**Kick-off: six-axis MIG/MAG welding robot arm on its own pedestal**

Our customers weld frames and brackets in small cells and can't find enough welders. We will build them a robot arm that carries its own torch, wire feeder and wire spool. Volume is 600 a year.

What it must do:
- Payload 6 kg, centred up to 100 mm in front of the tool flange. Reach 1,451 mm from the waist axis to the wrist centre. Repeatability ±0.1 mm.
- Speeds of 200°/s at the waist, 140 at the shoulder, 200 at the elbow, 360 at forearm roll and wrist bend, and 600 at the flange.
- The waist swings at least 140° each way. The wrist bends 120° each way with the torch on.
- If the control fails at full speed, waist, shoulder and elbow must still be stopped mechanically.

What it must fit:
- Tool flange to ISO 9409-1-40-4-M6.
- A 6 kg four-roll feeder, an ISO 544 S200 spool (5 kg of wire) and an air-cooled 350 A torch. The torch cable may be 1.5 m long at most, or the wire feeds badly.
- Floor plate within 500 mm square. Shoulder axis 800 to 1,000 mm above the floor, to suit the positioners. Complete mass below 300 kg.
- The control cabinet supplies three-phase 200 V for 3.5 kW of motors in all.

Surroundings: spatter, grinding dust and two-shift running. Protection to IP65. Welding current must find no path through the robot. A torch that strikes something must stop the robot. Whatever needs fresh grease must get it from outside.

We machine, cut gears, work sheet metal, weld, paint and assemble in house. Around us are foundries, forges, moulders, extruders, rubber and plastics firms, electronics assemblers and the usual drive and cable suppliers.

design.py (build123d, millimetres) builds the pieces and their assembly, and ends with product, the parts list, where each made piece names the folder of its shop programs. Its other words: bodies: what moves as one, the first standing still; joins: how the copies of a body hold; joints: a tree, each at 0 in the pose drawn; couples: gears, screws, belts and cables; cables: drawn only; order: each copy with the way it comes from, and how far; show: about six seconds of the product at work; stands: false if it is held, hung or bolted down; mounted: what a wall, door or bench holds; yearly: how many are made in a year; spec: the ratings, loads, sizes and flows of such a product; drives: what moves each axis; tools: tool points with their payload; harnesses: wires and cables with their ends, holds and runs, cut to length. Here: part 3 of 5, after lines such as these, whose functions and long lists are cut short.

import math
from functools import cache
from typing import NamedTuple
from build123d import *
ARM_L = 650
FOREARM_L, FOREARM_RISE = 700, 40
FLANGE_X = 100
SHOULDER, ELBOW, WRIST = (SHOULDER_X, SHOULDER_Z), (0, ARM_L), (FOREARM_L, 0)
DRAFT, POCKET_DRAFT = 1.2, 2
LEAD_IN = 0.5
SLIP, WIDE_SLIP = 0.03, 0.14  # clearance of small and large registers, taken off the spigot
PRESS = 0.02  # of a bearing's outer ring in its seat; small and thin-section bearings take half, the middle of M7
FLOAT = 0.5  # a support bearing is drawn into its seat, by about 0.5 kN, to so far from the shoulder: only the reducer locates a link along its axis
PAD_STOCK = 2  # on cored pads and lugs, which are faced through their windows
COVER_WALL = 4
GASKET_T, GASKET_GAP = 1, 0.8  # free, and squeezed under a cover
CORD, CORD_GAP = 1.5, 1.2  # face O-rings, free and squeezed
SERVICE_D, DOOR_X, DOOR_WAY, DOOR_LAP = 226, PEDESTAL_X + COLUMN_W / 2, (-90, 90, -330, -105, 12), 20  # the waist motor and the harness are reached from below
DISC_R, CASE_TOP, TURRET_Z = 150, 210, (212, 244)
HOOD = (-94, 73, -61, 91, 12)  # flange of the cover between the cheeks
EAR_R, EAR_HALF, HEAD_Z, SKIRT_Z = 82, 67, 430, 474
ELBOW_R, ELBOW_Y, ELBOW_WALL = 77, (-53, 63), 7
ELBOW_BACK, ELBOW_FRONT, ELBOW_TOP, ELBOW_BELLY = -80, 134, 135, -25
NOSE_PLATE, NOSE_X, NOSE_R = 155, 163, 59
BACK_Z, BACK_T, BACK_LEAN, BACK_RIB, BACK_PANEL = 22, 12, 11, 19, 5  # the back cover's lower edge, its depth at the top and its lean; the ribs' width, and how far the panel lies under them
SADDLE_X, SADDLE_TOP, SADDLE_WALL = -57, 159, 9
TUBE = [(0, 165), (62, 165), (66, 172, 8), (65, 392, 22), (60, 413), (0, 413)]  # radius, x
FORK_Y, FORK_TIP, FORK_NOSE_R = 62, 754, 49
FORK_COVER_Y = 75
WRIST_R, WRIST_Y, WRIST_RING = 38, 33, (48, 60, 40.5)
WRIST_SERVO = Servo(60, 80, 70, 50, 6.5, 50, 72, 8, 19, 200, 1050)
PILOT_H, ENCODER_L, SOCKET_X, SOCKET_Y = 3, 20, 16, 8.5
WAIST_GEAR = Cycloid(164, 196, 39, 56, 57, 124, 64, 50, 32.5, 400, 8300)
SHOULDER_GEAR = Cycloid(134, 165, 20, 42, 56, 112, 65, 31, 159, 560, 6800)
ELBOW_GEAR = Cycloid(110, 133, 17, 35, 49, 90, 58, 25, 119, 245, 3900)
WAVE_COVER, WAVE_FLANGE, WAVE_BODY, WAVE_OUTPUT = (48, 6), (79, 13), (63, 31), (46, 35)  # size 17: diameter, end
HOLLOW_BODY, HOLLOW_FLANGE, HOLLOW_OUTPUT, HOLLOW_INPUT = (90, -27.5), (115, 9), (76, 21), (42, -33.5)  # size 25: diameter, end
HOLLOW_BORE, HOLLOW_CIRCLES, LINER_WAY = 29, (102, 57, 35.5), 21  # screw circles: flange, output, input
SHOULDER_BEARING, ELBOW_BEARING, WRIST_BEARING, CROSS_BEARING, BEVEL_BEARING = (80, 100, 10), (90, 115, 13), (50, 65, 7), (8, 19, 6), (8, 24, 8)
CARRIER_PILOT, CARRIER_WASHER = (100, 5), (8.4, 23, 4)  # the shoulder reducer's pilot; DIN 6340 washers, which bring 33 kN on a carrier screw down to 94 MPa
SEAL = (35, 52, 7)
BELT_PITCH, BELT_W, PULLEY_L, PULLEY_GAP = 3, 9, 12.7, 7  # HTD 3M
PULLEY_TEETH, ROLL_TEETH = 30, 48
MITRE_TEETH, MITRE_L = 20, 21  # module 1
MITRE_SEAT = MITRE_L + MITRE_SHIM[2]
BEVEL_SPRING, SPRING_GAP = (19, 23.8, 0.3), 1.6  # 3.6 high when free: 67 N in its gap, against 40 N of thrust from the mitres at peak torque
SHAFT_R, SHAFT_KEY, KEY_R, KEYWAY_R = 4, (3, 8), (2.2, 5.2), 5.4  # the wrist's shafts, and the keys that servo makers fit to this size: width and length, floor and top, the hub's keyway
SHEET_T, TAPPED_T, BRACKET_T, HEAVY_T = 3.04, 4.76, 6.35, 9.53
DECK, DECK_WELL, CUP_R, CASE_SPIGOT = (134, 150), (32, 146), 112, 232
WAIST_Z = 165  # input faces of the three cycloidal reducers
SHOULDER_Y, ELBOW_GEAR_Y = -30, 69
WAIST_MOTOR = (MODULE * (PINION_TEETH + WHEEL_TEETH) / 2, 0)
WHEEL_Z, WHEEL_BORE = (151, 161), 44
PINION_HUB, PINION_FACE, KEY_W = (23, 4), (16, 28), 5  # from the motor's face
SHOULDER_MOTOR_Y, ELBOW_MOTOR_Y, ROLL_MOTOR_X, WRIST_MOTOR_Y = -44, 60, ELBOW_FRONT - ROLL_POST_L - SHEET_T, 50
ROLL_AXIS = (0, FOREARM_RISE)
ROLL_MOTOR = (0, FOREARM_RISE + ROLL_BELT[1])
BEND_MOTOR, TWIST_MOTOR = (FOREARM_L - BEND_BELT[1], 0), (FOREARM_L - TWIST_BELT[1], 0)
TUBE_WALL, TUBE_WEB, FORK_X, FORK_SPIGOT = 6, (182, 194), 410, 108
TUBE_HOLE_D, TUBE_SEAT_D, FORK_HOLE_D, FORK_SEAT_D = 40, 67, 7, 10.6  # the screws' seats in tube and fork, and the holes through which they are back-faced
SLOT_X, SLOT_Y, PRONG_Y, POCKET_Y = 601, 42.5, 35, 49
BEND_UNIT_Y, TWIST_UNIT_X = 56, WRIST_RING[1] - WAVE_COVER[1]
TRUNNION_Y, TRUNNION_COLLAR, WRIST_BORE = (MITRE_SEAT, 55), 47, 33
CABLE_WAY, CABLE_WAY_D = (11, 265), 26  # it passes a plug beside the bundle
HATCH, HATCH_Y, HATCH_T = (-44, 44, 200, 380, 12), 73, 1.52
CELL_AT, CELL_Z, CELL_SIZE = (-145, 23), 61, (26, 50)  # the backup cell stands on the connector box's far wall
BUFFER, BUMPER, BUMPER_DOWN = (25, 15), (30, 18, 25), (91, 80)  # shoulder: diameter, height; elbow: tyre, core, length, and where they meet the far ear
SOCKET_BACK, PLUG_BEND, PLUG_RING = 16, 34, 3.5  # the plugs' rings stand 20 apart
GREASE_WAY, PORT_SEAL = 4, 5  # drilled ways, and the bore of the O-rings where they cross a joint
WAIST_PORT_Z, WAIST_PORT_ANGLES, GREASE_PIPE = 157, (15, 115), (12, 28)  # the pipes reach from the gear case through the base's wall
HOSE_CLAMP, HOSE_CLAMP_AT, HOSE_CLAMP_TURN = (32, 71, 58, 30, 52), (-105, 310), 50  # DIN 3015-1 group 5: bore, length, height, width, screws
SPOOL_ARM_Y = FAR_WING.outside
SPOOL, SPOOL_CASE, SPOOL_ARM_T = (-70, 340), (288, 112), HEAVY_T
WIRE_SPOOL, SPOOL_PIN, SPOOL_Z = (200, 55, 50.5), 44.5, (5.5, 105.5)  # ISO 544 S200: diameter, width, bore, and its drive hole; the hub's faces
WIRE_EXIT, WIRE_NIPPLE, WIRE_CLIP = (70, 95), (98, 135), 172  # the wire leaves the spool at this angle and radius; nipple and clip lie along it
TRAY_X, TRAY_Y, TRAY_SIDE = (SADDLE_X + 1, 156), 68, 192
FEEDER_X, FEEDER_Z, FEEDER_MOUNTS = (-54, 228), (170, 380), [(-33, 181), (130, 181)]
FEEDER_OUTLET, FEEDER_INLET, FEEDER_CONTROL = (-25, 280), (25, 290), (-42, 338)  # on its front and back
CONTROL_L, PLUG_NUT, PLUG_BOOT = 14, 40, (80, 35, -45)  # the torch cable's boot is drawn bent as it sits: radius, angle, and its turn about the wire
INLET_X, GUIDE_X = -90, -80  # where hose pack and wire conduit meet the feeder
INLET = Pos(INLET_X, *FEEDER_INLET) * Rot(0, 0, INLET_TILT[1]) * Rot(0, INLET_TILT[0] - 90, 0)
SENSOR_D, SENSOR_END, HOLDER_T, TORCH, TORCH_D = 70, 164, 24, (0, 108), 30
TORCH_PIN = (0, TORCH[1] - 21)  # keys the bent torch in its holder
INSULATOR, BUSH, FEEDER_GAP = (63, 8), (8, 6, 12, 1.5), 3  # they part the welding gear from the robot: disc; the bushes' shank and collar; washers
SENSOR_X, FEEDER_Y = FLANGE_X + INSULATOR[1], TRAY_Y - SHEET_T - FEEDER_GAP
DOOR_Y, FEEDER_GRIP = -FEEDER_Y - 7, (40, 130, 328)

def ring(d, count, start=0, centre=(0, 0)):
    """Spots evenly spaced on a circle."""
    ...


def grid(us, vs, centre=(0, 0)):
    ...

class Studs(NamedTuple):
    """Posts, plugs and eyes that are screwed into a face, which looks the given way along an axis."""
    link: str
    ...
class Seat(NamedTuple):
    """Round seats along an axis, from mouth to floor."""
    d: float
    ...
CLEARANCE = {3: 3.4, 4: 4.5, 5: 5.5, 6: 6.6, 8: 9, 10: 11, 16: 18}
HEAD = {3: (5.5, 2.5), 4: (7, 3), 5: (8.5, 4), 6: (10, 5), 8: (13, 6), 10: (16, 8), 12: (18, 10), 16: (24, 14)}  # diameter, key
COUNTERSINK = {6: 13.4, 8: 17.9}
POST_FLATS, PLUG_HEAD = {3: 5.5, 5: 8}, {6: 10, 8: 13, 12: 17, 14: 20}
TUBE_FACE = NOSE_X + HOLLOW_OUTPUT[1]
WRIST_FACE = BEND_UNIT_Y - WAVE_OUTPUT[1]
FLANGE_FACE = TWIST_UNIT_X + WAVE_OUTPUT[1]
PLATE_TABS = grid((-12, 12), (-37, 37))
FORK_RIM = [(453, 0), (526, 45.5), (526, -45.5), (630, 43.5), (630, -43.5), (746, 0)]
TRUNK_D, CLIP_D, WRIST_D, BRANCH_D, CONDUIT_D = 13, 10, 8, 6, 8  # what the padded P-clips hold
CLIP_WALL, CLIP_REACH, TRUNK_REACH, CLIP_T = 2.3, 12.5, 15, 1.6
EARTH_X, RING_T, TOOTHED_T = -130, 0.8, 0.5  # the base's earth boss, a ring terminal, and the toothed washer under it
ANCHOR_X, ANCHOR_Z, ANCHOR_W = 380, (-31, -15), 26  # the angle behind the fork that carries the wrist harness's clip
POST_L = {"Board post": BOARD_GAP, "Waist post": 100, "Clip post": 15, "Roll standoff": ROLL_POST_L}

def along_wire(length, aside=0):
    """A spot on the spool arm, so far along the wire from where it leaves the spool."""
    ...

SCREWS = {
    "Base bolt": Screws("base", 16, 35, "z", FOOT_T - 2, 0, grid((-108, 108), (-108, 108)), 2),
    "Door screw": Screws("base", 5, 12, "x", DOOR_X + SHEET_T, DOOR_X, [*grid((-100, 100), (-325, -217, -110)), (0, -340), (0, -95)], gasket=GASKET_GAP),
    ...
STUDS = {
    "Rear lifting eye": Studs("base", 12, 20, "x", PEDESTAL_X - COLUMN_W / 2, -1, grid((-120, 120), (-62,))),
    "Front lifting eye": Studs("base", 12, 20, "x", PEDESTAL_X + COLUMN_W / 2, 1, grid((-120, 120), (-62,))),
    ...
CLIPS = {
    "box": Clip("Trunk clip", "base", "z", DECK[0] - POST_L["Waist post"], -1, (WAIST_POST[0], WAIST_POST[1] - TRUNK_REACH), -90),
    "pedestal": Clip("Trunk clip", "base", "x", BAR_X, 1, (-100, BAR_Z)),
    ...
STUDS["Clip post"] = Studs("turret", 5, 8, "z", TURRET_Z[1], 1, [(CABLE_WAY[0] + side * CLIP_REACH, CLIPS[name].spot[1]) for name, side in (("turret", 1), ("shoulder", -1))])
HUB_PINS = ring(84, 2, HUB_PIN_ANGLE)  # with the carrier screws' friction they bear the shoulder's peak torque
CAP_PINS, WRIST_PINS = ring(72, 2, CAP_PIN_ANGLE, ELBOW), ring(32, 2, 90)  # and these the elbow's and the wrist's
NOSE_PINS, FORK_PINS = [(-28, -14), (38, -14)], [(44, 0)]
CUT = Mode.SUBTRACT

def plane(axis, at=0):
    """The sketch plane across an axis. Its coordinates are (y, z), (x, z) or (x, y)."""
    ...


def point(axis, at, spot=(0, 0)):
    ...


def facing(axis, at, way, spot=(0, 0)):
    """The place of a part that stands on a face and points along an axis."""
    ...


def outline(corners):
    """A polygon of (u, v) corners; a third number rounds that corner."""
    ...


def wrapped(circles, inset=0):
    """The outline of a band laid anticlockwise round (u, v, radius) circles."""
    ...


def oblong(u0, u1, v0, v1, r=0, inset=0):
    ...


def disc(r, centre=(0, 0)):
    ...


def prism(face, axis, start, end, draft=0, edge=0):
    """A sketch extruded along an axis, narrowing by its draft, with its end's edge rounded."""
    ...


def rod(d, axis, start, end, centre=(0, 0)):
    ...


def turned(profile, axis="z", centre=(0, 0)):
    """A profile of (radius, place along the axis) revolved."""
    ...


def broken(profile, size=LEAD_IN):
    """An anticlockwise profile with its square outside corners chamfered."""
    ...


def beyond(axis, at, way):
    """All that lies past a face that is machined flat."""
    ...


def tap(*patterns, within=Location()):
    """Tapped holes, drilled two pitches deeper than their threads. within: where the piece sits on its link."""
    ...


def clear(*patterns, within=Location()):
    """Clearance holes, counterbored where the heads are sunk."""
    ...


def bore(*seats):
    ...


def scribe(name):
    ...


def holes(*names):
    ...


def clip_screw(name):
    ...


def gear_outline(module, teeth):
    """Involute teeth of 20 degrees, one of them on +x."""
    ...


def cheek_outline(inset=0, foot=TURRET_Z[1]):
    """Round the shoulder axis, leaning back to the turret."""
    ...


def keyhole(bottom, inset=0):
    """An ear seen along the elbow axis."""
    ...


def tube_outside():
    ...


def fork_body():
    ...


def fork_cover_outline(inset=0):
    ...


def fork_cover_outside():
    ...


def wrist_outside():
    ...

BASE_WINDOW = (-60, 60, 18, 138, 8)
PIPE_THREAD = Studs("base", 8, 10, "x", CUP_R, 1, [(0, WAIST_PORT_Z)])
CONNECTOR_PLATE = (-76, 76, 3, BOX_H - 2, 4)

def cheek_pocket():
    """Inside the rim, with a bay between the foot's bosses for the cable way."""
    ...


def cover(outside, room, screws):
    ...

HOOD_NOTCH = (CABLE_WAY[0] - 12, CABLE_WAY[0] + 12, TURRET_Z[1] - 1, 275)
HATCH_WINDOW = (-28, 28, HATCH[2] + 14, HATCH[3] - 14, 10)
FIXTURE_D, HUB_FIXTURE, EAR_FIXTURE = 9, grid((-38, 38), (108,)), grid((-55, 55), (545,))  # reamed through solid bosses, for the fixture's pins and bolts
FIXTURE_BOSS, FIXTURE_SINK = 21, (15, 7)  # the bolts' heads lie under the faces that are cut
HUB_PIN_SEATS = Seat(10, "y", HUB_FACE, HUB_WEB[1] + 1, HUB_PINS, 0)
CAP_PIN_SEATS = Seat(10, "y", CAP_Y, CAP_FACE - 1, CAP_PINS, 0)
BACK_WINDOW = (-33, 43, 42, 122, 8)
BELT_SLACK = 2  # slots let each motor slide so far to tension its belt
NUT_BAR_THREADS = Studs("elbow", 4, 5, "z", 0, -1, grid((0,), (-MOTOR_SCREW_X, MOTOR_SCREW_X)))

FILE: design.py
def make_feeder_tray():
    t, floor = SHEET_T, SADDLE_TOP
    channel = [(-TRAY_Y, TRAY_SIDE), (-TRAY_Y, floor, 2 * t), (TRAY_Y, floor, 2 * t), (TRAY_Y, TRAY_SIDE), (TRAY_Y - t, TRAY_SIDE), (TRAY_Y - t, floor + t, t),
               (t - TRAY_Y, floor + t, t), (t - TRAY_Y, TRAY_SIDE)]
    with BuildPart() as tray:
        add(prism(outline(channel), "x", *TRAY_X))
        add([rod(BUSH[0] + 0.2, "y", -TRAY_Y, TRAY_Y, spot) for spot in FEEDER_MOUNTS], mode=CUT)
        clear(*holes("Tray screw"))
    return tray.part


# ================================================================ forearm and wrist
TUBE_SEATS = [Seat(HOLLOW_FLANGE[0] + 2, "x", TUBE[0][1], TUBE_WEB[0]), Seat(HOLLOW_OUTPUT[0], "x", TUBE_WEB[0], TUBE_FACE)]
TUBE_HOLE = Seat(TUBE_HOLE_D, "x", TUBE_FACE, TUBE_WEB[1] + PAD_STOCK + 1, lead_in=0)
TUBE_SCREW_SEAT = Seat(TUBE_SEAT_D, "x", TUBE_WEB[1] + PAD_STOCK, TUBE_WEB[1], lead_in=0)
TUBE_REGISTER = Seat(FORK_SPIGOT, "x", TUBE[-1][1], FORK_X)
TUBE_PIN_SEAT, FORK_PIN_SEAT = (Seat(5, "x", FORK_X, FORK_X + depth, FORK_PINS) for depth in (-7, 6))


def tube_room():
    inner, pad = TUBE[3][0] - TUBE_WALL, TUBE_SCREW_SEAT
    return turned([(0, 155), (55, 155), (55, TUBE_WEB[0] - 2.5, 3), (16, TUBE_WEB[0] - 2.5), (16, pad.mouth, 2), (pad.d / 2 - 1.5, pad.mouth), (pad.d / 2, pad.floor),
                   (inner, TUBE_WEB[1], 6), (inner, 378, 8), (35, 390, 3), (35, 425), (0, 425)], "x")


def make_forearm_tube():
    with BuildPart() as tube:
        add(tube_outside())
        add(tube_room(), mode=CUT)
        bore(*TUBE_SEATS, TUBE_HOLE, TUBE_SCREW_SEAT, TUBE_REGISTER, TUBE_PIN_SEAT)
        scribe("tube")
        clear(*holes("Tube screw"))
        tap(*holes("Fork screw"))
    return tube.part


FORK_FAR_SEATS = [Seat(WAVE_FLANGE[0] + 1, "y", POCKET_Y + 1, BEND_UNIT_Y - WAVE_FLANGE[1], [WRIST], 0), Seat(WAVE_BODY[0], "y", BEND_UNIT_Y - WAVE_FLANGE[1], PRONG_Y - 1, [WRIST])]
FORK_SHOULDER_Y = WRIST_BEARING[2] + FLOAT - TRUNNION_COLLAR

FORK_NEAR_SEATS = [Seat(WRIST_BEARING[1] - PRESS / 2, "y", -POCKET_Y, FORK_SHOULDER_Y, [WRIST]), Seat(WAVE_BODY[0], "y", FORK_SHOULDER_Y, 1 - PRONG_Y, [WRIST], 0)]
MOTOR_PADS = {way: oblong(x - 24, x + 24, -44, 44, 4) for way, (x, _) in ((1, BEND_MOTOR), (-1, TWIST_MOTOR))}  # faced under the motor plates
FORK_SCREW_SEATS = Seat(FORK_SEAT_D, "x", SCREWS["Fork screw"].head + PAD_STOCK, SCREWS["Fork screw"].head, SCREWS["Fork screw"].spots, 0)
FORK_HOLES = FORK_SCREW_SEATS._replace(d=FORK_HOLE_D, mouth=FORK_X, floor=FORK_SCREW_SEATS.mouth + 0.5)
FORK_PLUG_FACES = Seat(22, "x", SLOT_X + 1, STUDS["Fork plug"].joint, STUDS["Fork plug"].spots, 0)


def fork_slot():
    """Between the prongs, which thicken to a boss round the wrist axis."""
    def gap(half, start):
        edge = [(start, -half, 4), (800, -half), (800, half), (start, half, 4)]
        return prism(outline(edge), "z", 0, 70, -DRAFT).fuse(prism(outline(edge), "z", 0, -70, -DRAFT))

    with BuildPart() as slot:
        add(gap(SLOT_Y, SLOT_X))
        add(rod(91, "y", -60, 60, WRIST), mode=CUT)
        add(gap(PRONG_Y, SLOT_X + 20))
    return slot.part


@cache
def fork_room():
    """The motor bay, open to both sides, and a belt pocket along each prong."""
    with BuildPart() as room:
        add(prism(fork_cover_outline(5.5), "y", -FORK_Y - 12, FORK_Y + 12))
        add(prism(oblong(SLOT_X - 8, 800, -70, 70), "y", -POCKET_Y, POCKET_Y), mode=CUT)
        add(prism(oblong(-43, 43, -43, 43, 16), "x", FORK_SCREW_SEATS.mouth, 480))
        add(rod(36, "x", FORK_X - 12, FORK_X + 20))
        for way, (x, _) in ((1, BEND_MOTOR), (-1, TWIST_MOTOR)):
            add([rod(10.5, "y", way * (POCKET_Y - 2), way * 80, spot) for spot in FORK_RIM], mode=CUT)
            add([prism(oblong(x - 19, x + 19, side * 31.5, side * 60, 4), "y", way * (WRIST_MOTOR_Y - 11), way * (WRIST_MOTOR_Y + PAD_STOCK)) for side in (-1, 1)], mode=CUT)
    return room.part


def make_wrist_fork():
    with BuildPart() as fork:
        add(fork_body())
        add([beyond("y", -FORK_Y, -1), beyond("y", FORK_Y, 1)], mode=CUT)
        add(turned(broken([(0, FORK_X), ((FORK_SPIGOT - WIDE_SLIP) / 2, FORK_X), ((FORK_SPIGOT - WIDE_SLIP) / 2, FORK_X + 8), (0, FORK_X + 8)]), "x"))
        add([fork_slot(), fork_room()], mode=CUT)
        add([prism(pad, "y", way * WRIST_MOTOR_Y, way * (WRIST_MOTOR_Y + PAD_STOCK)) for way, pad in MOTOR_PADS.items()], mode=CUT)
        bore(*FORK_FAR_SEATS, *FORK_NEAR_SEATS, FORK_HOLES, FORK_SCREW_SEATS, FORK_PLUG_FACES, FORK_PIN_SEAT)
        scribe("fork")
        tap(*holes("Bend unit screw", "Bend plate screw", "Twist plate screw", "Bend cover screw", "Twist cover screw", "Anchor screw", "Fork earth screw", "Fork plug"))
    return fork.part


def make_harness_anchor():
    t, (low, high), end = SHEET_T, ANCHOR_Z, ANCHOR_X - 8
    with BuildPart() as angle:  # takes the roll axis's twist of the harness
        add(prism(outline([(FORK_X, low), (FORK_X, high, 2 * t), (end, high), (end, high - t), (FORK_X - t, high - t, t), (FORK_X - t, low)]), "y", -ANCHOR_W / 2, ANCHOR_W / 2))
        clear(*holes("Anchor screw"))
        tap(clip_screw("forearm"))
    return angle.part


def fork_cover_room():
    return prism(wrapped([(474, 25, 13), (474, -25, 13), (FOREARM_L + 2, 0, 35)]), "y", FORK_Y - 4, FORK_COVER_Y - COVER_WALL, 10, 3)


FORK_SCALLOPS = Seat(12, "y", FORK_COVER_Y, SCREWS["Bend cover screw"].head, FORK_RIM, 0)


def make_fork_cover():
    with BuildPart() as lid:
        add(cover(fork_cover_outside(), fork_cover_room(), "Bend cover screw"))
        bore(FORK_SCALLOPS)
    return lid.part


MOTOR_PLATE_THREADS = NUT_BAR_THREADS._replace(spots=ring(WRIST_SERVO.bolt_circle, 4, 45))


def motor_plate_blank():
    with BuildSketch() as blank:
        RectangleRounded(62, 62, 5)
        RectangleRounded(38, 86, 4)
        Circle(WRIST_SERVO.pilot / 2 + 0.2, mode=CUT)
        with Locations(*PLATE_TABS):
            SlotCenterToCenter(BELT_SLACK, CLEARANCE[4], mode=CUT)
    return blank.face()


def make_motor_plate():
    with BuildPart() as plate:
        extrude(motor_plate_blank(), TAPPED_T)
        tap(MOTOR_PLATE_THREADS)
    return plate.part


WRIST_FAR_SEATS = [Seat(WAVE_BODY[0] + 2, "y", WRIST_Y, WRIST_FACE + 3), Seat(WAVE_OUTPUT[0], "y", WRIST_FACE + 3, WRIST_FACE)]
WRIST_NEAR_SEAT = Seat(WRIST_BORE, "y", -WRIST_Y, WRIST_FACE - 8)
WRIST_FRONT_SEATS = [Seat(WAVE_COVER[0], "x", WRIST_RING[1], TWIST_UNIT_X - 0.5), Seat(BEVEL_BEARING[1], "x", TWIST_UNIT_X - 0.5, MITRE_SEAT),
                     Seat(21.8, "x", MITRE_SEAT, 10, lead_in=0)]  # the bevel bearing slides in up to a shoulder, which its gear passes
WRIST_PIN_SEATS = Seat(4, "y", WRIST_FACE, WRIST_FACE - 5, WRIST_PINS, 0)
MITRE_PLUG_FACE = Seat(16, "x", -WRIST_R, STUDS["Mitre grease plug"].joint, lead_in=0)
MITRE_PORT = STUDS["Mitre grease plug"]._replace(length=21)


def make_wrist_body():
    with BuildPart() as wrist:
        add(wrist_outside())
        bore(*WRIST_FAR_SEATS, WRIST_NEAR_SEAT, *WRIST_FRONT_SEATS, WRIST_PIN_SEATS, MITRE_PLUG_FACE)
        scribe("wrist")
        clear(*holes("Bend output screw"))
        tap(*holes("Trunnion screw", "Twist unit screw"), MITRE_PORT)
    return wrist.part


CROSS_SEAT = CROSS_BEARING[1] - PRESS / 2
TRUNNION = broken([(CROSS_SEAT / 2, TRUNNION_Y[0]), ((WRIST_BORE - SLIP) / 2, TRUNNION_Y[0]), ((WRIST_BORE - SLIP) / 2, WRIST_Y), (WRIST_BEARING[0] / 2, WRIST_Y),
                   (WRIST_BEARING[0] / 2, TRUNNION_COLLAR), (27, TRUNNION_COLLAR), (27, TRUNNION_Y[1]), (CROSS_SEAT / 2, TRUNNION_Y[1]),
                   (CROSS_SEAT / 2, TRUNNION_Y[1] - 6), (8, TRUNNION_Y[1] - 6), (8, TRUNNION_Y[0] + 6), (CROSS_SEAT / 2, TRUNNION_Y[0] + 6)], 0.3)
TRUNNION_HOLES = SCREWS["Trunnion screw"]._replace(axis="z", head=TRUNNION_Y[1] - 3, joint=WRIST_Y)
TRUNNION_PULLER = Studs("wrist", 4, 8, "z", TRUNNION_Y[1], 1, ring(41, 2))  # threads for a puller


def make_wrist_trunnion():
    with BuildPart() as trunnion:  # carries the wrist in the near prong, and the cross shaft inside it
        add(turned(TRUNNION))
        clear(TRUNNION_HOLES)
        tap(TRUNNION_PULLER)
    return trunnion.part


MITRE_SCREW = 16
PULLEY_Y = WRIST_MOTOR_Y + PULLEY_GAP
CROSS_SHAFT = broken([(0, 9), (SHAFT_R, 9), (SHAFT_R, TRUNNION_Y[1]), (5.5, TRUNNION_Y[1]), (5.5, PULLEY_Y), (SHAFT_R, PULLEY_Y), (SHAFT_R, PULLEY_Y + 12), (0, PULLEY_Y + 12)], 0.3)
CROSS_KEYS, INPUT_KEY = [MITRE_SCREW, PULLEY_Y + PULLEY_L / 2], BEND_UNIT_Y - PULLEY_Y - PULLEY_L / 2
BEVEL_COLLAR = MITRE_SEAT + BEVEL_BEARING[2]
BEVEL_SHAFT = broken([(0, 9), (SHAFT_R, 9), (SHAFT_R, MITRE_SEAT), *grid((SHAFT_R + PRESS / 4,), (MITRE_SEAT + 1, BEVEL_COLLAR)), (6, BEVEL_COLLAR), (6, BEVEL_COLLAR + 2), (9, BEVEL_COLLAR + 2),
                      (9, TWIST_UNIT_X - 1), (SHAFT_R, TWIST_UNIT_X - 1), (SHAFT_R, TWIST_UNIT_X - 16), (0, TWIST_UNIT_X - 16)], 0.3)
COUPLING_SLOT = (TWIST_UNIT_X - 5, 16)  # middle, length
SPACER_R, SPACER_X = (9.7, BEVEL_BEARING[1] / 2 - 0.05), BEVEL_COLLAR + SPRING_GAP
BEVEL_SPACER = broken([*grid(SPACER_R, (SPACER_X,)), *grid(SPACER_R[::-1], (TWIST_UNIT_X,))], 0.3)


def key_outline(middle, length=SHAFT_KEY[1]):
    r = SHAFT_KEY[0] / 2
    return wrapped([(0, middle - length / 2 + r, r), (0, middle + length / 2 - r, r)])


def keyseats(*places):
    add([prism(key_outline(z), "x", KEY_R[0], SHAFT_R + 1) for z in places], mode=CUT)


def keyway(length):
    add(prism(oblong(0, KEYWAY_R, -SHAFT_KEY[0] / 2, SHAFT_KEY[0] / 2), "z", 0, length), mode=CUT)


def make_cross_shaft():
    with BuildPart() as shaft:
        add(turned(CROSS_SHAFT))
        keyseats(*CROSS_KEYS)
    return shaft.part


def make_bevel_shaft():
    with BuildPart() as shaft:  # the twist reducer's keyed shaft slides into its slotted socket
        add(turned(BEVEL_SHAFT))
        keyseats(MITRE_SCREW)
        add(prism(key_outline(*COUPLING_SLOT), "x", KEY_R[0], 10), mode=CUT)
    return shaft.part


def make_bevel_spacer():
    with BuildPart() as spacer:  # backs the wave spring that holds the bevel bearing on its shoulder, so the twist reducer seats on its flange alone
        add(turned(BEVEL_SPACER, "x"))
    return spacer.part


# ISO 9409-1-40-4-M6: 50 h8 rim, 25 H7 recess, 6 H7 dowel hole
TOOL_FLANGE = broken([(0, FLANGE_FACE), (WAVE_OUTPUT[0] / 2, FLANGE_FACE), (WAVE_OUTPUT[0] / 2, FLANGE_FACE - 3), (25, FLANGE_FACE - 3), (25, FLANGE_X), (12.5, FLANGE_X),
                      (12.5, FLANGE_X - 6), (0, FLANGE_X - 6)], 0.3)
FLANGE_PIN = Seat(6, "x", FLANGE_X, FLANGE_FACE - 0.5, [(20, 0)], 0.3)


def make_tool_flange():
    with BuildPart() as flange:
        add(turned(TOOL_FLANGE, "x"))
        bore(FLANGE_PIN)
        scribe("flange")
        clear(*holes("Flange screw"))
        tap(*holes("Sensor screw"))
    return flange.part


HOLDER_BORE = Seat(TORCH_D, "x", SENSOR_END + HOLDER_T, SENSOR_END - 0.5, [TORCH])
HOLDER_PIN_SEAT = Seat(4, "x", HOLDER_BORE.mouth, HOLDER_BORE.mouth - 8, [TORCH_PIN], 0.3)
HOLDER_TOP, HOLDER_SLIT = TORCH[1] + 37, 2


def holder_outline():
    with BuildSketch() as side:
        Circle(SENSOR_D / 2 - 3)
        add([oblong(-14, 14, 0, TORCH[1]), disc(22, TORCH)])
        add(outline([(-11, TORCH[1]), (11, TORCH[1]), (11, HOLDER_TOP, 3), (-11, HOLDER_TOP, 3)]))
        fillet([v for v in side.vertices() if abs(abs(v.X) - 14) < 0.01], 12)
        fillet([v for v in side.vertices() if abs(abs(v.X) - 11) < 0.01 and v.Y < TORCH[1] + 22], 6)
    return side.face()


def make_torch_holder():
    with BuildPart() as holder:  # a slit eye that one screw draws shut on the torch
        add(prism(holder_outline(), "x", SENSOR_END, SENSOR_END + HOLDER_T))
        bore(HOLDER_BORE, HOLDER_PIN_SEAT)
        add(prism(oblong(-HOLDER_SLIT / 2, HOLDER_SLIT / 2, TORCH[1], HOLDER_TOP), "x", SENSOR_END, SENSOR_END + HOLDER_T), mode=CUT)
        clear(*holes("Holder screw", "Torch clamp screw"))
        tap(*holes("Torch clamp screw"))
    return holder.part


# ================================================================ gaskets
def gasket(outside, opening, screws):
    """A frame between a cover's outline and the opening under it, with an eye round each screw."""
    s = SCREWS[screws]
    with BuildSketch() as frame:
        add(opening)
        add([disc(CLEARANCE[s.d] / 2 + 3.25, spot) for spot in s.spots], mode=CUT)
    with BuildPart() as seal:
        add(prism((outside - [frame.face(), *[disc(CLEARANCE[s.d] / 2, spot) for spot in s.spots]]).face(), s.axis, s.joint, s.joint + s.way * GASKET_T))
    return seal.part


def make_connector_gasket():
    return gasket(oblong(*CONNECTOR_PLATE), oblong(*BASE_WINDOW), "Connector plate screw")


def make_door_gasket():
    return gasket(oblong(*DOOR_WAY, -DOOR_LAP), oblong(*DOOR_WAY), "Door screw")


def make_turret_gasket():
    return gasket(oblong(*HOOD), oblong(-76, 50, HOOD[2] + 8, HOOD[3] - 8, 8), "Turret cover screw")


def make_cheek_gasket():
    return gasket(cheek_outline(1.5, TURRET_Z[1] + 1), cheek_pocket(), "Cable cover screw")


def make_hatch_gasket():
    return gasket(oblong(*HATCH), oblong(*HATCH_WINDOW), "Hatch screw")


def make_ear_gasket():
    opening = keyhole(SKIRT_Z + 12, 9) - [disc(FIXTURE_BOSS / 2, spot) for spot in EAR_FIXTURE]  # it also shuts the fixture's holes
    return gasket(keyhole(SKIRT_Z + 3, 0.5), opening, "Ear cover screw")


def make_back_gasket():
    return gasket(oblong(*ELBOW_Y, BACK_Z, ELBOW_TOP, 11, 1.5), oblong(*BACK_WINDOW), "Back cover screw")


def make_fork_gasket():
    return gasket(fork_cover_outline(-0.1), fork_cover_outline(5.5), "Bend cover screw")


# ================================================================ bought units, and where they sit on their links
PLACE = {
    "waist gear": facing("z", WAIST_Z, 1), "shoulder gear": facing("y", SHOULDER_Y, 1, SHOULDER), "elbow gear": facing("y", ELBOW_GEAR_Y, 1),
    "shoulder carrier": facing("y", SHOULDER_Y, 1), "elbow carrier": facing("y", ELBOW_GEAR_Y, 1, ELBOW),
    "roll unit": facing("x", NOSE_X, 1, ROLL_AXIS), "roll output": facing("x", NOSE_X, 1), "roll pulley": facing("x", ROLL_MOTOR_X + PULLEY_GAP, 1, ROLL_AXIS),
    "bend unit": facing("y", BEND_UNIT_Y, -1, WRIST), "bend output": facing("y", BEND_UNIT_Y, -1), "twist unit": facing("x", TWIST_UNIT_X, 1),
    "Waist": facing("z", DECK[0], 1, WAIST_MOTOR), "Shoulder": facing("y", SHOULDER_MOTOR_Y, 1, SHOULDER), "Elbow": facing("y", ELBOW_MOTOR_Y, 1),
    "Roll": facing("x", ROLL_MOTOR_X, 1, ROLL_MOTOR), "Bend": facing("y", WRIST_MOTOR_Y, 1, BEND_MOTOR), "Twist": facing("y", -WRIST_MOTOR_Y, -1, TWIST_MOTOR),
    "spool": facing("y", SPOOL_ARM_Y + SPOOL_ARM_T, 1, SPOOL), "hose clamp": facing("y", SPOOL_ARM_Y, -1, HOSE_CLAMP_AT) * Rot(0, 0, -HOSE_CLAMP_TURN),
}


def lathed(profile, axis="z", centre=(0, 0)):
    with BuildPart() as part:
        add(turned(profile, axis, centre))
    return part.part


def hexagon(across, start, end):
    return prism(outline(ring(across / math.cos(math.pi / 6), 6)), "z", start, end)


@cache
def cap_screw(d, length):
    (head, key), tip = HEAD[d], min(0.12 * d, 0.6)
    with BuildPart() as screw:
        add(turned([(0, -length), (d / 2 - tip, -length), (d / 2, tip - length), (d / 2, 0), (head / 2, 0), (head / 2, 0.9 * d), (0.45 * head, d), (0, d)]))
        add(hexagon(key, 0.45 * d, d), mode=CUT)
    return screw.part


def flush_screw(d, length):
    wide, key = COUNTERSINK[d] / 2, HEAD[d][1] - 1
    with BuildPart() as screw:
        add(turned(broken([(0, -length), (d / 2, -length), (d / 2, d / 2 - wide), (wide, 0), (0, 0)])))
        add(hexagon(key, -0.4 * d, 0), mode=CUT)
    return screw.part


def set_screw(length):
    with BuildPart() as screw:
        add(turned([(0, -length), (1.15, -length), (1.5, 0.35 - length), (1.5, 0), (0, 0)]))
        add(hexagon(1.5, -1.5, 0), mode=CUT)
    return screw.part


def screw_plug(name):
    s = STUDS[name]
    with BuildPart() as plug:
        add(turned(broken([(0, -s.length), (s.d / 2, -s.length), (s.d / 2, 0), (PLUG_HEAD[s.d] / 2, 0), (PLUG_HEAD[s.d] / 2, 3), (0, 3)])))
        add(hexagon(s.d / 2, -1, 3), mode=CUT)
    return plug.part


def flush_plug(name):
    s = STUDS[name]
    with BuildPart() as plug:
        add(turned(broken([(0, -s.length), (s.d / 2, -s.length), (s.d / 2, 0), (0, 0)])))
        add(hexagon(s.d / 2, -s.d / 2, 0), mode=CUT)
    return plug.part


def post(name):
    """A male-female hexagon standoff."""
    s, height = STUDS[name], POST_L[name]
    with BuildPart() as pillar:
        add([hexagon(POST_FLATS[s.d], 0, height), rod(s.d, "z", -s.length, 0)])
        add(rod(s.d, "z", height - 2 * s.d, height), mode=CUT)
    return pillar.part


def make_earth_stud():
    with BuildPart() as stud:
        add([rod(4, "z", 0, 12), hexagon(8, 0, 5)])
    return stud.part


def hex_nut(d, across, height):
    with BuildPart() as nut:
        add(hexagon(across, 0, height))
        add(rod(d, "z", 0, height), mode=CUT)
    return nut.part


def make_earth_washer():
    return tube(4.3, 8, 0, TOOTHED_T)


def make_grease_pipe():
    (d, length), s = GREASE_PIPE, PIPE_THREAD
    with BuildPart() as pipe:
        add([turned(broken([(0, -s.length), (s.d / 2, -s.length), (s.d / 2, 0), (d / 2, 0), (d / 2, length - 1), (0, length - 1)])), hexagon(13, length - 8, length)])
        add([rod(GREASE_WAY, "z", -s.length, length), rod(s.d, "z", length - s.length, length)], mode=CUT)
    return pipe.part


def make_bevel_spring():
    """Three waves, drawn a tenth into the bearing and into the spacer."""
    (bore_d, d, thick), steps = BEVEL_SPRING, 12
    rise = (SPRING_GAP + 0.2 - thick) / 2
    section = Plane.XZ * oblong(bore_d / 2, d / 2, -thick / 2, thick / 2)
    with BuildPart() as spring:
        wave = Solid.make_loft([(Rot(0, 0, 120 * k / steps) * Pos(0, 0, rise * math.cos(math.tau * k / steps)) * section).outer_wire() for k in range(steps + 1)])
        with PolarLocations(0, 3):
            add(wave)
    return spring.part


def make_hose_clamp():
    d, length, height, wide, _ = HOSE_CLAMP
    with BuildPart() as clamp:  # its two halves are drawn shut, as one
        add(prism(oblong(-length / 2, length / 2, -wide / 2, wide / 2, 4), "z", 0, height, edge=2))
        add(turned([(0, -wide / 2), (d / 2 + 2, -wide / 2), (d / 2, 4 - wide / 2), (d / 2, wide / 2 - 4), (d / 2 + 2, wide / 2), (0, wide / 2)], "y", (0, height / 2)), mode=CUT)
        clear(*holes("Hose clamp screw"), within=PLACE["hose clamp"])
    return clamp.part


def make_lifting_eye():
    with BuildPart() as eye:  # DIN 580 M12
        add(turned([(0, -20), (6, -20), (6, 0), (15, 0), (15, 4), (9, 10), (0, 10)]))
        with Locations(Pos(0, 0, 27) * Rot(0, 90, 0)):
            Torus(21, 5.5)
    return eye.part


def grommet(d):
    """Lines a cable way. It is slit, and goes round the bundle once the plugs are through."""
    r = CABLE_WAY_D / 2
    with BuildPart() as liner:
        add(turned([(d / 2, -8), (r - 0.5, -8), (r + 0.2, -7), (r + 0.2, 0), (r + 2, 0), (r + 2, 1.5), (r - 1, 1.5), (r - 1.5, -7), (d / 2, -7)]))
        add(prism(oblong(0, r + 3, -0.1, 0.1), "z", -8, 1.5), mode=CUT)
    return liner.part


def notch_grommet(clip, d, face):
    """A slit block that fills a notch of the turret cover, and closes round the bundle from a clip. Its collar lies between that clip and the cover's wall."""
    x0, x1, _, top = HOOD_NOTCH
    out, heights = math.copysign(1, face), (TURRET_Z[1] + GASKET_T, top + GASKET_T)
    inner = CLIPS[clip].spot[1] + 6.5 * out
    with BuildPart() as block:
        add([prism(oblong(x0 - 0.2, x1 + 0.2, *heights), "y", face, inner), prism(oblong(x0 - 6, x1 + 6, *heights), "y", face - 10.5 * out, inner)])
        add(rod(d + 0.5, "y", -100, 100, (CABLE_WAY[0], CLIPS[clip].face + CLIP_WALL + d / 2)), mode=CUT)
    return block.part


def tube(bore_d, d, start, end):
    return lathed([(bore_d / 2, start), (d / 2, start), (d / 2, end), (bore_d / 2, end)])


def make_buffer():
    (d, height), s = BUFFER, STUDS["Rear buffer"]
    return lathed([(0, -s.length), (s.d / 2, -s.length), (s.d / 2, 0), (d / 2, 0), (d / 2, height, 1.5), (0, height)])


def make_insulating_bush():
    d, length, collar, thick = BUSH
    return lathed([(3.1, -thick - length), (d / 2, -thick - length), (d / 2, -thick), (collar / 2, -thick), (collar / 2, 0), (3.1, 0)])


def make_shaft_key():
    with BuildPart() as key:
        add(prism(key_outline(0), "x", *KEY_R))
    return key.part


CELL_TOP = CELL_Z + CELL_SIZE[1]
CELL_THREAD = (32, CELL_TOP - 11, CELL_TOP - 3)


def make_cell_case():
    x, y = CELL_AT
    with BuildPart() as case:
        add([prism(oblong(x - 28, x + 28, 64, 96, 6), "y", 0, 4), prism(oblong(x - 12, x + 12, 64, 96), "y", 0, y), rod(CELL_THREAD[0], "z", CELL_Z - 3, CELL_THREAD[2], CELL_AT)])
        add(rod(CELL_SIZE[0] + 0.4, "z", CELL_Z, CELL_TOP, CELL_AT), mode=CUT)
        clear(*holes("Cell case screw"))
    return case.part


def make_cell_cap():
    d, low, _ = CELL_THREAD
    return lathed([(0, CELL_TOP), (d / 2, CELL_TOP), (d / 2, low), (d / 2 + 3, low), (d / 2 + 3, CELL_TOP + 3, 2), (0, CELL_TOP + 3)], "z", CELL_AT)


def bearing_ring(size, outer):
    """One ring of a sealed ball bearing, without balls and seals"""
    d, big, wide = size
    mid, ball = (d + big) / 4, (big - d) / 4
    r0, r1 = (mid - 0.3 * ball + 0.04, big / 2) if outer else (d / 2, mid - 0.3 * ball)
    return lathed(broken([(r0, 0), (r1, 0), (r1, wide), (r0, wide)], 0.3))


def make_tube_seal():
    d, big, wide = SEAL
    r, out = d / 2, big / 2
    return lathed([(r + 1.5, 0), (out, 0), (out, wide - 0.7), (out - 0.6, wide), (out - 2.3, wide), (out - 2.3, 2), (r + 2.2, 2), (r + 2.4, 6.6), (r + 1.6, 6.6), (r, 5), (r + 1.4, 2)])


def v_ring(d, height, wide):
    """Stretched on its shaft. Its lip, at z = 0, is drawn two tenths into the face that it runs on."""
    r, lip = d / 2 - 0.1, d / 2 + height + 0.6
    return lathed([(r, 0.35 * wide), (lip - 0.5, -0.2), (lip, 0.5), (r + 2, 0.45 * wide), (r + height, 0.45 * wide), (r + height, wide - 1), (r + height - 1, wide), (r, wide)])


ORING_Z = 8


def o_ring(d, cord=CORD):
    with BuildPart() as seal:
        Torus((d + cord) / 2, cord / 2)
    return seal.part


def servo_stator(m):
    half, reach = m.side / 2, m.bolt_circle / math.sqrt(8)
    relief = reach - (6 if m.side > 60 else 4)
    with BuildPart() as stator:
        add(prism((oblong(-half, half, -half, half) & disc(m.corners / 2)).face(), "z", -m.stack, 0))
        with PolarLocations(0, 4):
            add(prism(oblong(relief, m.side, relief, m.side, 5), "z", -m.stack, -m.flange), mode=CUT)
        add(rod(m.pilot - SLIP, "z", 0, PILOT_H))
        add([rod(0.5 * m.side + 1, "z", 6 - m.stack, -m.flange), rod(m.shaft_d + 3.06, "z", -m.stack, PILOT_H)], mode=CUT)
        add([rod(CLEARANCE[6 if m.side > 60 else 4], "z", -m.flange, 0, spot) for spot in ring(m.bolt_circle, 4, 45)], mode=CUT)
    return stator.part


def servo_brake(m):
    r, shaft, mid = min(m.side / 2 - 1, 50), m.shaft_d / 2 + 2, -(m.stack + m.brake) / 2
    return lathed([(shaft, -m.brake), (r, -m.brake, 3), (r, -m.stack), (shaft, -m.stack), (shaft, mid + 2.2), (r - 6, mid + 2.2), (r - 6, mid - 2.2), (shaft, mid - 2.2)])


def servo_encoder(m):
    """The end cap, with a keyed socket for power and brake, and one for the encoder."""
    mid = -m.brake - ENCODER_L / 2
    wide, high, deep = (7.1, 5, 9) if m.side > 60 else (5.1, 3.6, 6)
    with BuildPart() as cap:
        add(prism(outline([(-20, -20, 19), (SOCKET_X, -20, 2), (SOCKET_X, 20, 2), (-20, 20, 19)]), "z", -m.brake, -m.brake - ENCODER_L, edge=1.5))
        add(rod(26, "z", -m.brake - 4, -m.brake), mode=CUT)
        add(prism(oblong(SOCKET_Y - wide, SOCKET_Y + wide, mid - high, mid + high), "x", SOCKET_X - deep, SOCKET_X), mode=CUT)
        add(prism(oblong(-SOCKET_Y - 7.1, 7.1 - SOCKET_Y, mid - 2.4, mid + 2.4), "x", SOCKET_X - 4.5, SOCKET_X), mode=CUT)
    return cap.part


def servo_rotor(m):
    r, journal, mid = m.shaft_d / 2, m.shaft_d / 2 + 1.5, -(m.stack + m.brake) / 2
    with BuildPart() as rotor:
        add(turned(broken([(0, -m.brake - 3), (journal, -m.brake - 3), (journal, 4), (r, 4), (r, m.shaft_l), (0, m.shaft_l)], 0.3)))
        add(rod(0.5 * m.side, "z", 8 - m.stack, -m.flange - 2))  # magnets
        add([rod(2 * min(m.side / 2 - 1, 50) - 14, "z", mid - 2, mid + 2), rod(24, "z", -m.brake - 3, -m.brake - 1.5)])  # brake disc, code disc
        if m.side > 60:
            add(prism(oblong(0, r + 2, -KEY_W / 2, KEY_W / 2), "z", 6, m.shaft_l - 2))
            add(rod(4, "z", m.shaft_l - 11, m.shaft_l), mode=CUT)
        else:
            keyseats(PULLEY_GAP + PULLEY_L / 2)
    return rotor.part


def make_pinion_washer():
    return lathed([(2.2, 0), (9.5, 0), (9.5, 3), (2.2, 3)])


def cycloid_case(g, screws, place):
    r, inner, pins = g.body / 2 - 0.04, g.carrier / 2 + 0.05, (0.3 * g.case_end, 0.7 * g.case_end)
    groove = [(r, ORING_Z - 1.35), (g.body / 2 - 1.5, ORING_Z - 1.35), (g.body / 2 - 1.5, ORING_Z + 1.35), (r, ORING_Z + 1.35)]
    with BuildPart() as case:
        add(turned([(inner, 0), (r - 1, 0), (r, 1), *groove, (r, g.seat), (g.flange / 2, g.seat), (g.flange / 2, g.flange_end), (r, g.flange_end), (r, g.case_end),
                    (inner, g.case_end), (inner, pins[1]), (inner + 2.5, pins[1]), (inner + 2.5, pins[0]), (inner, pins[0])]))
        add([rod(4, "z", *pins, spot) for spot in ring(2 * inner + 5, 40, 4.5)])  # ring of needle rollers
        clear(*holes(screws), within=PLACE[place])
    return case.part


def cycloid_carrier(g, screws, place):
    """Both flanges and the two discs between them, on three cranks; lobes and teeth are left off"""
    with BuildPart() as carrier:
        add(turned(broken([(g.bore / 2, 1), (g.carrier / 2 - SLIP / 2, 1), (g.carrier / 2 - SLIP / 2, g.length), (g.bore / 2, g.length)])))
        add([rod(g.carrier, "z", share * g.case_end - 0.5, share * g.case_end + 0.5) for share in (0.3, 0.5, 0.7)], mode=CUT)
        add([rod(0.16 * g.carrier, "z", 2, 0.75 * g.case_end, spot) for spot in ring((g.carrier + g.bore) / 2, 3, 30)])
        if g is WAIST_GEAR:
            add(rod(66, "z", 0, 7), mode=CUT)
        if g is SHOULDER_GEAR:
            r, step = (CARRIER_PILOT[0] - SLIP) / 2, g.length - CARRIER_PILOT[1]
            add(turned([(r, step), (g.carrier, step), (g.carrier, g.length), (r - LEAD_IN, g.length), (r, g.length - LEAD_IN)]), mode=CUT)
            bore(Seat(HUB_PIN_SEATS.d, "z", g.length, g.length - 12, HUB_PINS))
        if g is ELBOW_GEAR:
            bore(Seat(CAP_PIN_SEATS.d, "z", g.length, g.length - 12, [(x, ARM_L - z) for x, z in CAP_PINS]))
        tap(*holes(screws), within=PLACE[place])
    return carrier.part


def make_waist_reducer_input():
    face = WHEEL_Z[1] - WAIST_Z
    with BuildPart() as sleeve:
        add(turned(broken([(18.5, face - 8), ((WHEEL_BORE - SLIP) / 2, face - 8), ((WHEEL_BORE - SLIP) / 2, face), (32, face), (32, 6.5), (WAIST_GEAR.bore / 2 - 0.04, 6.5),
                           (WAIST_GEAR.bore / 2 - 0.04, 40), (18.5, 40)])))
        tap(*holes("Waist wheel screw"), within=PLACE["waist gear"])
    return sleeve.part


def input_gear(m, g):
    """Comes with the reducer, and is keyed and screwed to the motor's shaft."""
    with BuildPart() as gear:
        add([rod(g.bore - 3, "z", 4, m.shaft_l + 10), prism(gear_outline(1, 14), "z", m.shaft_l + 10, m.shaft_l + 22)])
        add([rod(m.shaft_d, "z", 0, m.shaft_l + 0.5), rod(CLEARANCE[4], "z", 0, 70), prism(oblong(0, m.shaft_d / 2 + 2.3, -KEY_W / 2, KEY_W / 2), "z", 0, m.shaft_l)], mode=CUT)
    return gear.part


HOLLOW_SHAFT_R, HOLLOW_SPLINE_R = HOLLOW_BORE / 2 + 2.5, 33
HOLLOW_INPUT_HOLES = ring(HOLLOW_CIRCLES[2], 3)

def make_roll_reducer_housing():
    r, seat, shaft, spline = (HOLLOW_BODY[0] - SLIP) / 2, HOLLOW_OUTPUT[0] / 2 + 0.04, HOLLOW_SHAFT_R + 0.04, HOLLOW_SPLINE_R
    with BuildPart() as case:
        add(turned(broken([(shaft, HOLLOW_BODY[1]), (r, HOLLOW_BODY[1]), (r, 0), (HOLLOW_FLANGE[0] / 2, 0), (HOLLOW_FLANGE[0] / 2, HOLLOW_FLANGE[1]), (r, HOLLOW_FLANGE[1]),
                           (r, 18), (seat, 18), (seat, 2), (spline, 2), (spline, -20), (shaft, -20)])))
        clear(*holes("Roll unit screw"), within=PLACE["roll unit"])
    return case.part


def make_roll_reducer_output():
    r, eye, cup = (HOLLOW_OUTPUT[0] - SLIP) / 2, HOLLOW_SHAFT_R + 0.5, HOLLOW_SPLINE_R - 0.4
    with BuildPart() as output:  # with its flexspline
        add(turned(broken([(eye, 2.3), (cup - 0.7, 2.3), (cup - 0.7, -19), (cup, -19), (cup, 2.3), (r, 2.3), (r, HOLLOW_OUTPUT[1]), (eye, HOLLOW_OUTPUT[1])])))
        tap(*holes("Tube screw"), within=PLACE["roll output"])
    return output.part


def make_roll_reducer_input():
    (d, end), r, journal, cam = HOLLOW_INPUT, HOLLOW_BORE / 2, HOLLOW_SHAFT_R, HOLLOW_SPLINE_R - 1.4
    with BuildPart() as shaft:  # with its wave generator
        add(turned([(r, end), (d / 2, end), (d / 2, HOLLOW_BODY[1] - 0.4), (journal, HOLLOW_BODY[1] - 0.4), (journal, -19), (cam, -19), (cam, -10), (journal, -10), (journal, 20), (r, 20)]))
        add([rod(3, "z", end, end + 5, spot) for spot in HOLLOW_INPUT_HOLES], mode=CUT)
    return shaft.part


def make_wrist_reducer_housing():
    steps = [((WAVE_COVER[0] - SLIP) / 2, 0), ((WAVE_COVER[0] - SLIP) / 2, WAVE_COVER[1]), (WAVE_FLANGE[0] / 2, WAVE_COVER[1]), (WAVE_FLANGE[0] / 2, WAVE_FLANGE[1]),
             ((WAVE_BODY[0] - SLIP) / 2, WAVE_FLANGE[1]), ((WAVE_BODY[0] - SLIP) / 2, WAVE_BODY[1])]
    with BuildPart() as case:  # input cover, circular spline and crossed roller ring
        add(turned(broken([(4.03, 0), *steps, (23.03, WAVE_BODY[1]), (23.03, 23.7), (21.7, 23.7), (21.7, 6), (4.03, 6)][:-2] + [(21.7, 5.5), (4.03, 5.5)], 0.3)))
        clear(*holes("Bend unit screw"), within=PLACE["bend unit"])
    return case.part


def make_wrist_reducer_output():
    r = (WAVE_OUTPUT[0] - SLIP) / 2
    with BuildPart() as output:  # with its flexspline
        add(turned(broken([(0, 23), (20.7, 23), (20.7, 6.5), (21.4, 6.5), (21.4, 24), (r, 24), (r, WAVE_OUTPUT[1]), (0, WAVE_OUTPUT[1])], 0.4)))
        bore(Seat(WRIST_PIN_SEATS.d, "z", WAVE_OUTPUT[1], WAVE_OUTPUT[1] - 6, WRIST_PINS, 0.3))
        tap(*holes("Bend output screw"), within=PLACE["bend output"])
        tap(*holes("Flange screw"), within=PLACE["twist unit"])
    return output.part


def make_wrist_reducer_input():
    with BuildPart() as generator:
        add(turned(broken([(0, -13.5), (SHAFT_R, -13.5), (SHAFT_R, 5.8), (20.4, 5.8), (20.4, 12.5), (0, 12.5)], 0.3)))
        keyseats(INPUT_KEY)
    return generator.part


def pulley_body(teeth):
    r = teeth * BELT_PITCH / math.tau - 0.38
    grooves = [tuple(Vector(r - deep, side).rotate(Axis.Z, 360 * k / teeth))[:2] for k in range(teeth) for deep, side in ((0.04, -1.1), (1.28, -0.55), (1.28, 0.55), (0.04, 1.1))]
    return [prism(outline(grooves), "z", 1.2, PULLEY_L - 1.2), rod(2 * r + 4, "z", 0, 1.2), rod(2 * r + 4, "z", PULLEY_L - 1.2, PULLEY_L)]


def make_pulley():
    with BuildPart() as pulley:
        add(pulley_body(PULLEY_TEETH))
        add([rod(2 * SHAFT_R, "z", 0, PULLEY_L), rod(3, "x", 0, 15, (0, PULLEY_L / 2))], mode=CUT)
        keyway(PULLEY_L)
    return pulley.part


def make_roll_pulley():
    face = NOSE_X + HOLLOW_INPUT[1] - ROLL_MOTOR_X - PULLEY_GAP
    with BuildPart() as pulley:
        add([*pulley_body(ROLL_TEETH), rod(HOLLOW_INPUT[0] + 6, "z", PULLEY_L, face + 3)])
        add([rod(LINER_WAY, "z", 0, face), rod(HOLLOW_INPUT[0] + SLIP, "z", face, face + 3)], mode=CUT)
        clear(*holes("Roll pulley screw"), within=PLACE["roll pulley"])
    return pulley.part


def timing_belt(belt, first, second):
    """Round a pulley at the origin and one on +x."""
    (teeth, centres), (r1, r2) = belt, (n * BELT_PITCH / math.tau for n in (first, second))
    lean = math.asin((r1 - r2) / centres)
    wrap, run = r1 * (math.pi / 2 + lean), centres * math.cos(lean)

    def at(s, rise):
        s = (s + teeth * BELT_PITCH / 2) % (teeth * BELT_PITCH) - teeth * BELT_PITCH / 2
        turn = min(abs(s), wrap) / r1 + max(abs(s) - wrap - run, 0) / r2
        x, r, along = (centres, r2, 0) if abs(s) > wrap + run else (0, r1, max(abs(s) - wrap, 0))
        return x - (r + rise) * math.cos(turn) + along * math.cos(lean), math.copysign((r + rise) * math.sin(turn) - along * math.sin(lean), s)

    with BuildPart() as loop:
        add(prism(wrapped([(0, 0, r1), (centres, 0, r2)], -0.8), "z", -BELT_W / 2, BELT_W / 2))
        cogs = [at(k * BELT_PITCH + u, rise) for k in range(teeth) for u, rise in ((-1.05, -0.38), (-0.5, -1.5), (0.5, -1.5), (1.05, -0.38))]
        add(prism(outline(cogs), "z", -BELT_W, BELT_W), mode=CUT)
    return loop.part


def make_mitre_gear():
    """The pitch cone's apex is the origin."""
    r, s = MITRE_TEETH / 2, math.sqrt(0.5)
    flank = [(-1.5, 0.95), (-0.6, 0.88), (0, 0.73), (0.5, 0.54), (1, 0.3)]  # height over the pitch cone, half thickness
    heel = [Vector(r + h * s, side * w, r - h * s) for side in (1, -1) for h, w in flank[::side]]
    tooth = Solid.make_loft([Wire.make_polygon([p * share for p in heel]) for share in (0.72, 0.99)], ruled=True)
    root = (r - 1.25 * s, r + 1.25 * s)
    with BuildPart() as gear:
        add(turned([(SHAFT_R, 0.7 * root[1]), (0.7 * root[0], 0.7 * root[1]), root, (8.5, 12), (8.5, MITRE_L - 1), (6.2, MITRE_L - 1), (6.2, MITRE_L), (SHAFT_R, MITRE_L)]))
        with PolarLocations(0, MITRE_TEETH):
            add(tooth)
        add(rod(3, "x", 0, 10, (0, MITRE_SCREW)), mode=CUT)
        keyway(MITRE_L)
    return gear.part


def dowel(d, length):
    return lathed(broken([(0, 0), (d / 2, 0), (d / 2, length), (0, length)], 0.1 * d))


def diamond_pin(d, length):
    """Its head, the upper half, is e7 and relieved toward +x and -x, where the round dowel or the register locates: it bears torque, and forgives a tenth in their distance."""
    r, head, land = (d + PRESS / 2) / 2, d / 2 - 0.02, 0.08 * d
    with BuildPart() as pin:
        add(turned([(0, 0), (r - 0.5, 0), (r, 1), (r, length / 2), (head, length / 2), (head, length - 1), (head - 0.5, length), (0, length)]))
        with PolarLocations(0, 2):
            add(prism(outline([(land, -r), (d, -r), (d, r), (land, r), (0.42 * d, 0)]), "z", length / 2, length), mode=CUT)
    return pin.part


def p_clip(d, reach):
    rise = d / 2 + CLIP_WALL
    with BuildPart() as clip:
        add([rod(2 * rise, "y", -6, 6, (0, rise)), prism(outline([(0, -6), (reach + 6, -6, 4), (reach + 6, 6, 4), (0, 6)]), "z", 0, CLIP_T)])
        add([rod(d, "y", -6, 6, (0, rise)), rod(5.3, "z", 0, CLIP_T, (reach, 0))], mode=CUT)
    return clip.part


SOCKET_FLANGE_Z, SOCKET_FRONT = (-SHEET_T - GASKET_GAP - 4, -SHEET_T - GASKET_GAP), 14


def socket_flange(s, hole):
    half = s.flange / 2
    return (oblong(-half, half, -half, half, 3) - [disc(hole / 2, spot) for spot in s.corners]).face()


def base_socket(s):
    with BuildPart() as socket:
        add([prism(socket_flange(s, 3), "z", *SOCKET_FLANGE_Z), rod(s.d - 3, "z", -SOCKET_BACK, 0), rod(s.d, "z", SOCKET_FLANGE_Z[1], SOCKET_FRONT)])
        add(rod(s.d - 4, "z", 2, SOCKET_FRONT), mode=CUT)
    return socket.part


def socket_gasket(s):
    with BuildPart() as seal:
        add(prism((socket_flange(s, CLEARANCE[3]) - disc(s.d / 2)).face(), "z", -SHEET_T - GASKET_T, -SHEET_T))
    return seal.part


def angled_plug(s):
    """Coupling nut, elbow and cable clamp; the cable leaves toward +y."""
    bend, r = PLUG_BEND, s.d / 2
    with BuildPart() as plug:
        add(turned(broken([(0, SOCKET_FRONT), (r, SOCKET_FRONT), (r, 4), (r + PLUG_RING, 4), (r + PLUG_RING, 24), (16, 24), (16, 40), (0, 40)], 1)))
        add(Solid.revolve(plane("z", 40) * disc(14), -90, Axis((0, bend, 40), (1, 0, 0))))
        add(turned(broken([(0, bend), (16, bend), (16, bend + 5), (18, bend + 5), (18, bend + 16), (0, bend + 16)], 1), "y", (0, 40 + bend)))
    return plug.part


CONDUIT_Y = CLIPS["conduit"].face + CLIP_WALL + CONDUIT_D / 2
WIRE_WAY = Pos(point("y", CONDUIT_Y, along_wire(0))) * Rot(0, -WIRE_EXIT[0], 0)
SPINDLE_D = 44


def make_spool_case():
    r, wide, outlet = SPOOL_CASE[0] / 2, SPOOL_CASE[1], PLACE["spool"].inverse() * WIRE_WAY
    with BuildPart() as case:  # with its spindle, and an outlet nipple that the conduit bottoms in
        add(turned([(0, 0), (r, 0, 14), (r, wide - 20), (r - 3, wide - 20), (r - 3, 3, 11), (SPINDLE_D / 2, 3), (SPINDLE_D / 2, wide - 3), (0, wide - 3)]))
        add(outlet * rod(16, "z", *WIRE_NIPPLE))
        add([outlet * rod(3, "z", 80, WIRE_NIPPLE[1]), outlet * rod(CONDUIT_D, "z", WIRE_NIPPLE[1] - 15, WIRE_NIPPLE[1])], mode=CUT)
        tap(*holes("Spool hub screw", "Spool lid screw"), within=PLACE["spool"])
    return case.part


def make_spool_hub():
    r, (low, high) = SPINDLE_D / 2 + 0.1, SPOOL_Z
    with BuildPart() as hub:  # its pin drives it from the spool, and a felt ring under the lid brakes it
        add(turned([(r, 3), (54, 3), (54, low), (25, low), (25, high), (r, high)]))
        add(rod(9.5, "z", low, low + 12, (SPOOL_PIN, 0)))
    return hub.part


def make_spool_lid():
    r, wide = SPOOL_CASE[0] / 2, SPOOL_CASE[1]
    return lathed([(4.5, wide - 3), (r - 3, wide - 3, 11), (r - 3, wide - 20), (r, wide - 20), (r, wide, 14), (4.5, wide)])


def make_wire_spool():
    (d, wide, hole), low = WIRE_SPOOL, SPOOL_Z[0]
    with BuildPart() as spool:
        add(turned([(hole / 2, low), (d / 2, low), (d / 2, low + 4), (WIRE_EXIT[1], low + 4), (WIRE_EXIT[1], low + wide - 4), (d / 2, low + wide - 4), (d / 2, low + wide), (hole / 2, low + wide)]))
        add(rod(10, "z", low, low + wide, (SPOOL_PIN, 0)), mode=CUT)
    return spool.part


INLET_D, CENTRAL_THREAD = 42, (33, 6, 20)  # the central socket of EN 60974-12, M33 x 2: diameter, start, end
CENTRAL = facing("x", FEEDER_X[1], 1, FEEDER_OUTLET) * Rot(0, 0, PLUG_BOOT[2])
BOOT_END = Pos(0, PLUG_BOOT[0], PLUG_NUT) * Rot(-PLUG_BOOT[1], 0, 0) * Pos(0, -PLUG_BOOT[0], 0)
PIGTAIL = Pos(0, 0, PLUG_NUT + 6) * Rot(0, -45, 0) * Pos(0, 0, 34)  # where the control lead leaves the boot
FEEDER_FITTINGS = ["Feeder coupling", "Feeder socket", "Feeder knob"]


def grip_outline(r):
    x0, x1, z = FEEDER_GRIP
    return wrapped([(x0, z, r), (x1, z, r)])


def make_wire_feeder():
    (x0, x1), (z0, z1), half, (d, start, end) = FEEDER_X, FEEDER_Z, FEEDER_Y, CENTRAL_THREAD
    with BuildPart() as feeder:
        add(prism(outline([(x0, z0, 6), (x1 - 56, z0, 20), (x1, z0 + 42, 20), (x1, z1, 24), (x0, z1, 24)]), "y", -half, half))
        add(prism(oblong(x0 + 14, x1 - 12, z0 + 52, z1 - 12, 16), "y", -half, DOOR_Y, 10, 3))  # door over the rolls
        add([prism(oblong(x - 9, x + 9, z0 + 44, z0 + 66, 3), "y", -half, DOOR_Y - 4, 5, 1.5) for x in (0, 160)])  # its hinges
        add(CENTRAL * turned(broken([(0, 0), (27, 0), (27, start), (d / 2, start), (d / 2, end), (0, end)], 1)))
        add([INLET * rod(INLET_D, "z", -50, 0), INLET * hexagon(46, -22, -6)])
        add(rod(16, "x", GUIDE_X, x0, FEEDER_OUTLET))
        add(prism(grip_outline(11), "y", DOOR_Y, -half), mode=CUT)
        tap(*holes("Feeder screw", "Far feeder screw", *FEEDER_FITTINGS))
    return feeder.part


def make_feeder_grip():
    with BuildPart() as grip:
        add([prism(grip_outline(14), "y", DOOR_Y, DOOR_Y - 6, 10, 2), prism(grip_outline(11), "y", DOOR_Y, -FEEDER_Y)])
        add(prism(grip_outline(9), "y", DOOR_Y - 6, DOOR_Y + 4, 10), mode=CUT)
    return grip.part


def make_feeder_knob():
    s = STUDS["Feeder knob"]
    return lathed([(0, -s.length), (s.d / 2, -s.length), (s.d / 2, 0), (11, 0), (11, 2), (5, 3), (5, 9), (10, 11), (10, 20, 5), (0, 20)])


def make_feeder_coupling():
    s = STUDS["Feeder coupling"]
    with BuildPart() as coupling:  # self-sealing, with its sliding sleeve
        add([rod(s.d, "z", -s.length, 0), hexagon(17, 0, 8)])
        add(turned(broken([(0, 8), (6.5, 8), (6.5, 18), (9.5, 18), (9.5, 24), (8.5, 26), (8.5, 36), (9.5, 38), (9.5, 44), (6.5, 44), (6.5, 50), (0, 50)])))
        add(rod(8, "z", 34, 50), mode=CUT)
    return coupling.part


def make_feeder_socket():
    s = STUDS["Feeder socket"]
    with BuildPart() as socket:  # M12 of IEC 61076-2-101, for the torch's control lead
        add([rod(s.d, "z", -s.length, 0), hexagon(19, 0, 6), rod(12, "z", 6, CONTROL_L)])
    return socket.part


def make_central_plug():
    (d, start, end), (r, angle, _) = CENTRAL_THREAD, PLUG_BOOT
    with BuildPart() as plug:  # fluted nut, boot, and the spout of the control lead
        add(turned(broken([(0, end), (d / 2, end), (d / 2, start), (26, start), (26, PLUG_NUT - 8), (19, PLUG_NUT), (0, PLUG_NUT)], 1)))
        add([rod(8, "z", start, PLUG_NUT, spot) for spot in ring(55, 12, 15)], mode=CUT)
        add(Solid.revolve(plane("z", PLUG_NUT) * disc(16), -angle, Axis((0, r, PLUG_NUT), (1, 0, 0))))
        add(PIGTAIL * rod(9, "z", -28, 0))
    return plug.part
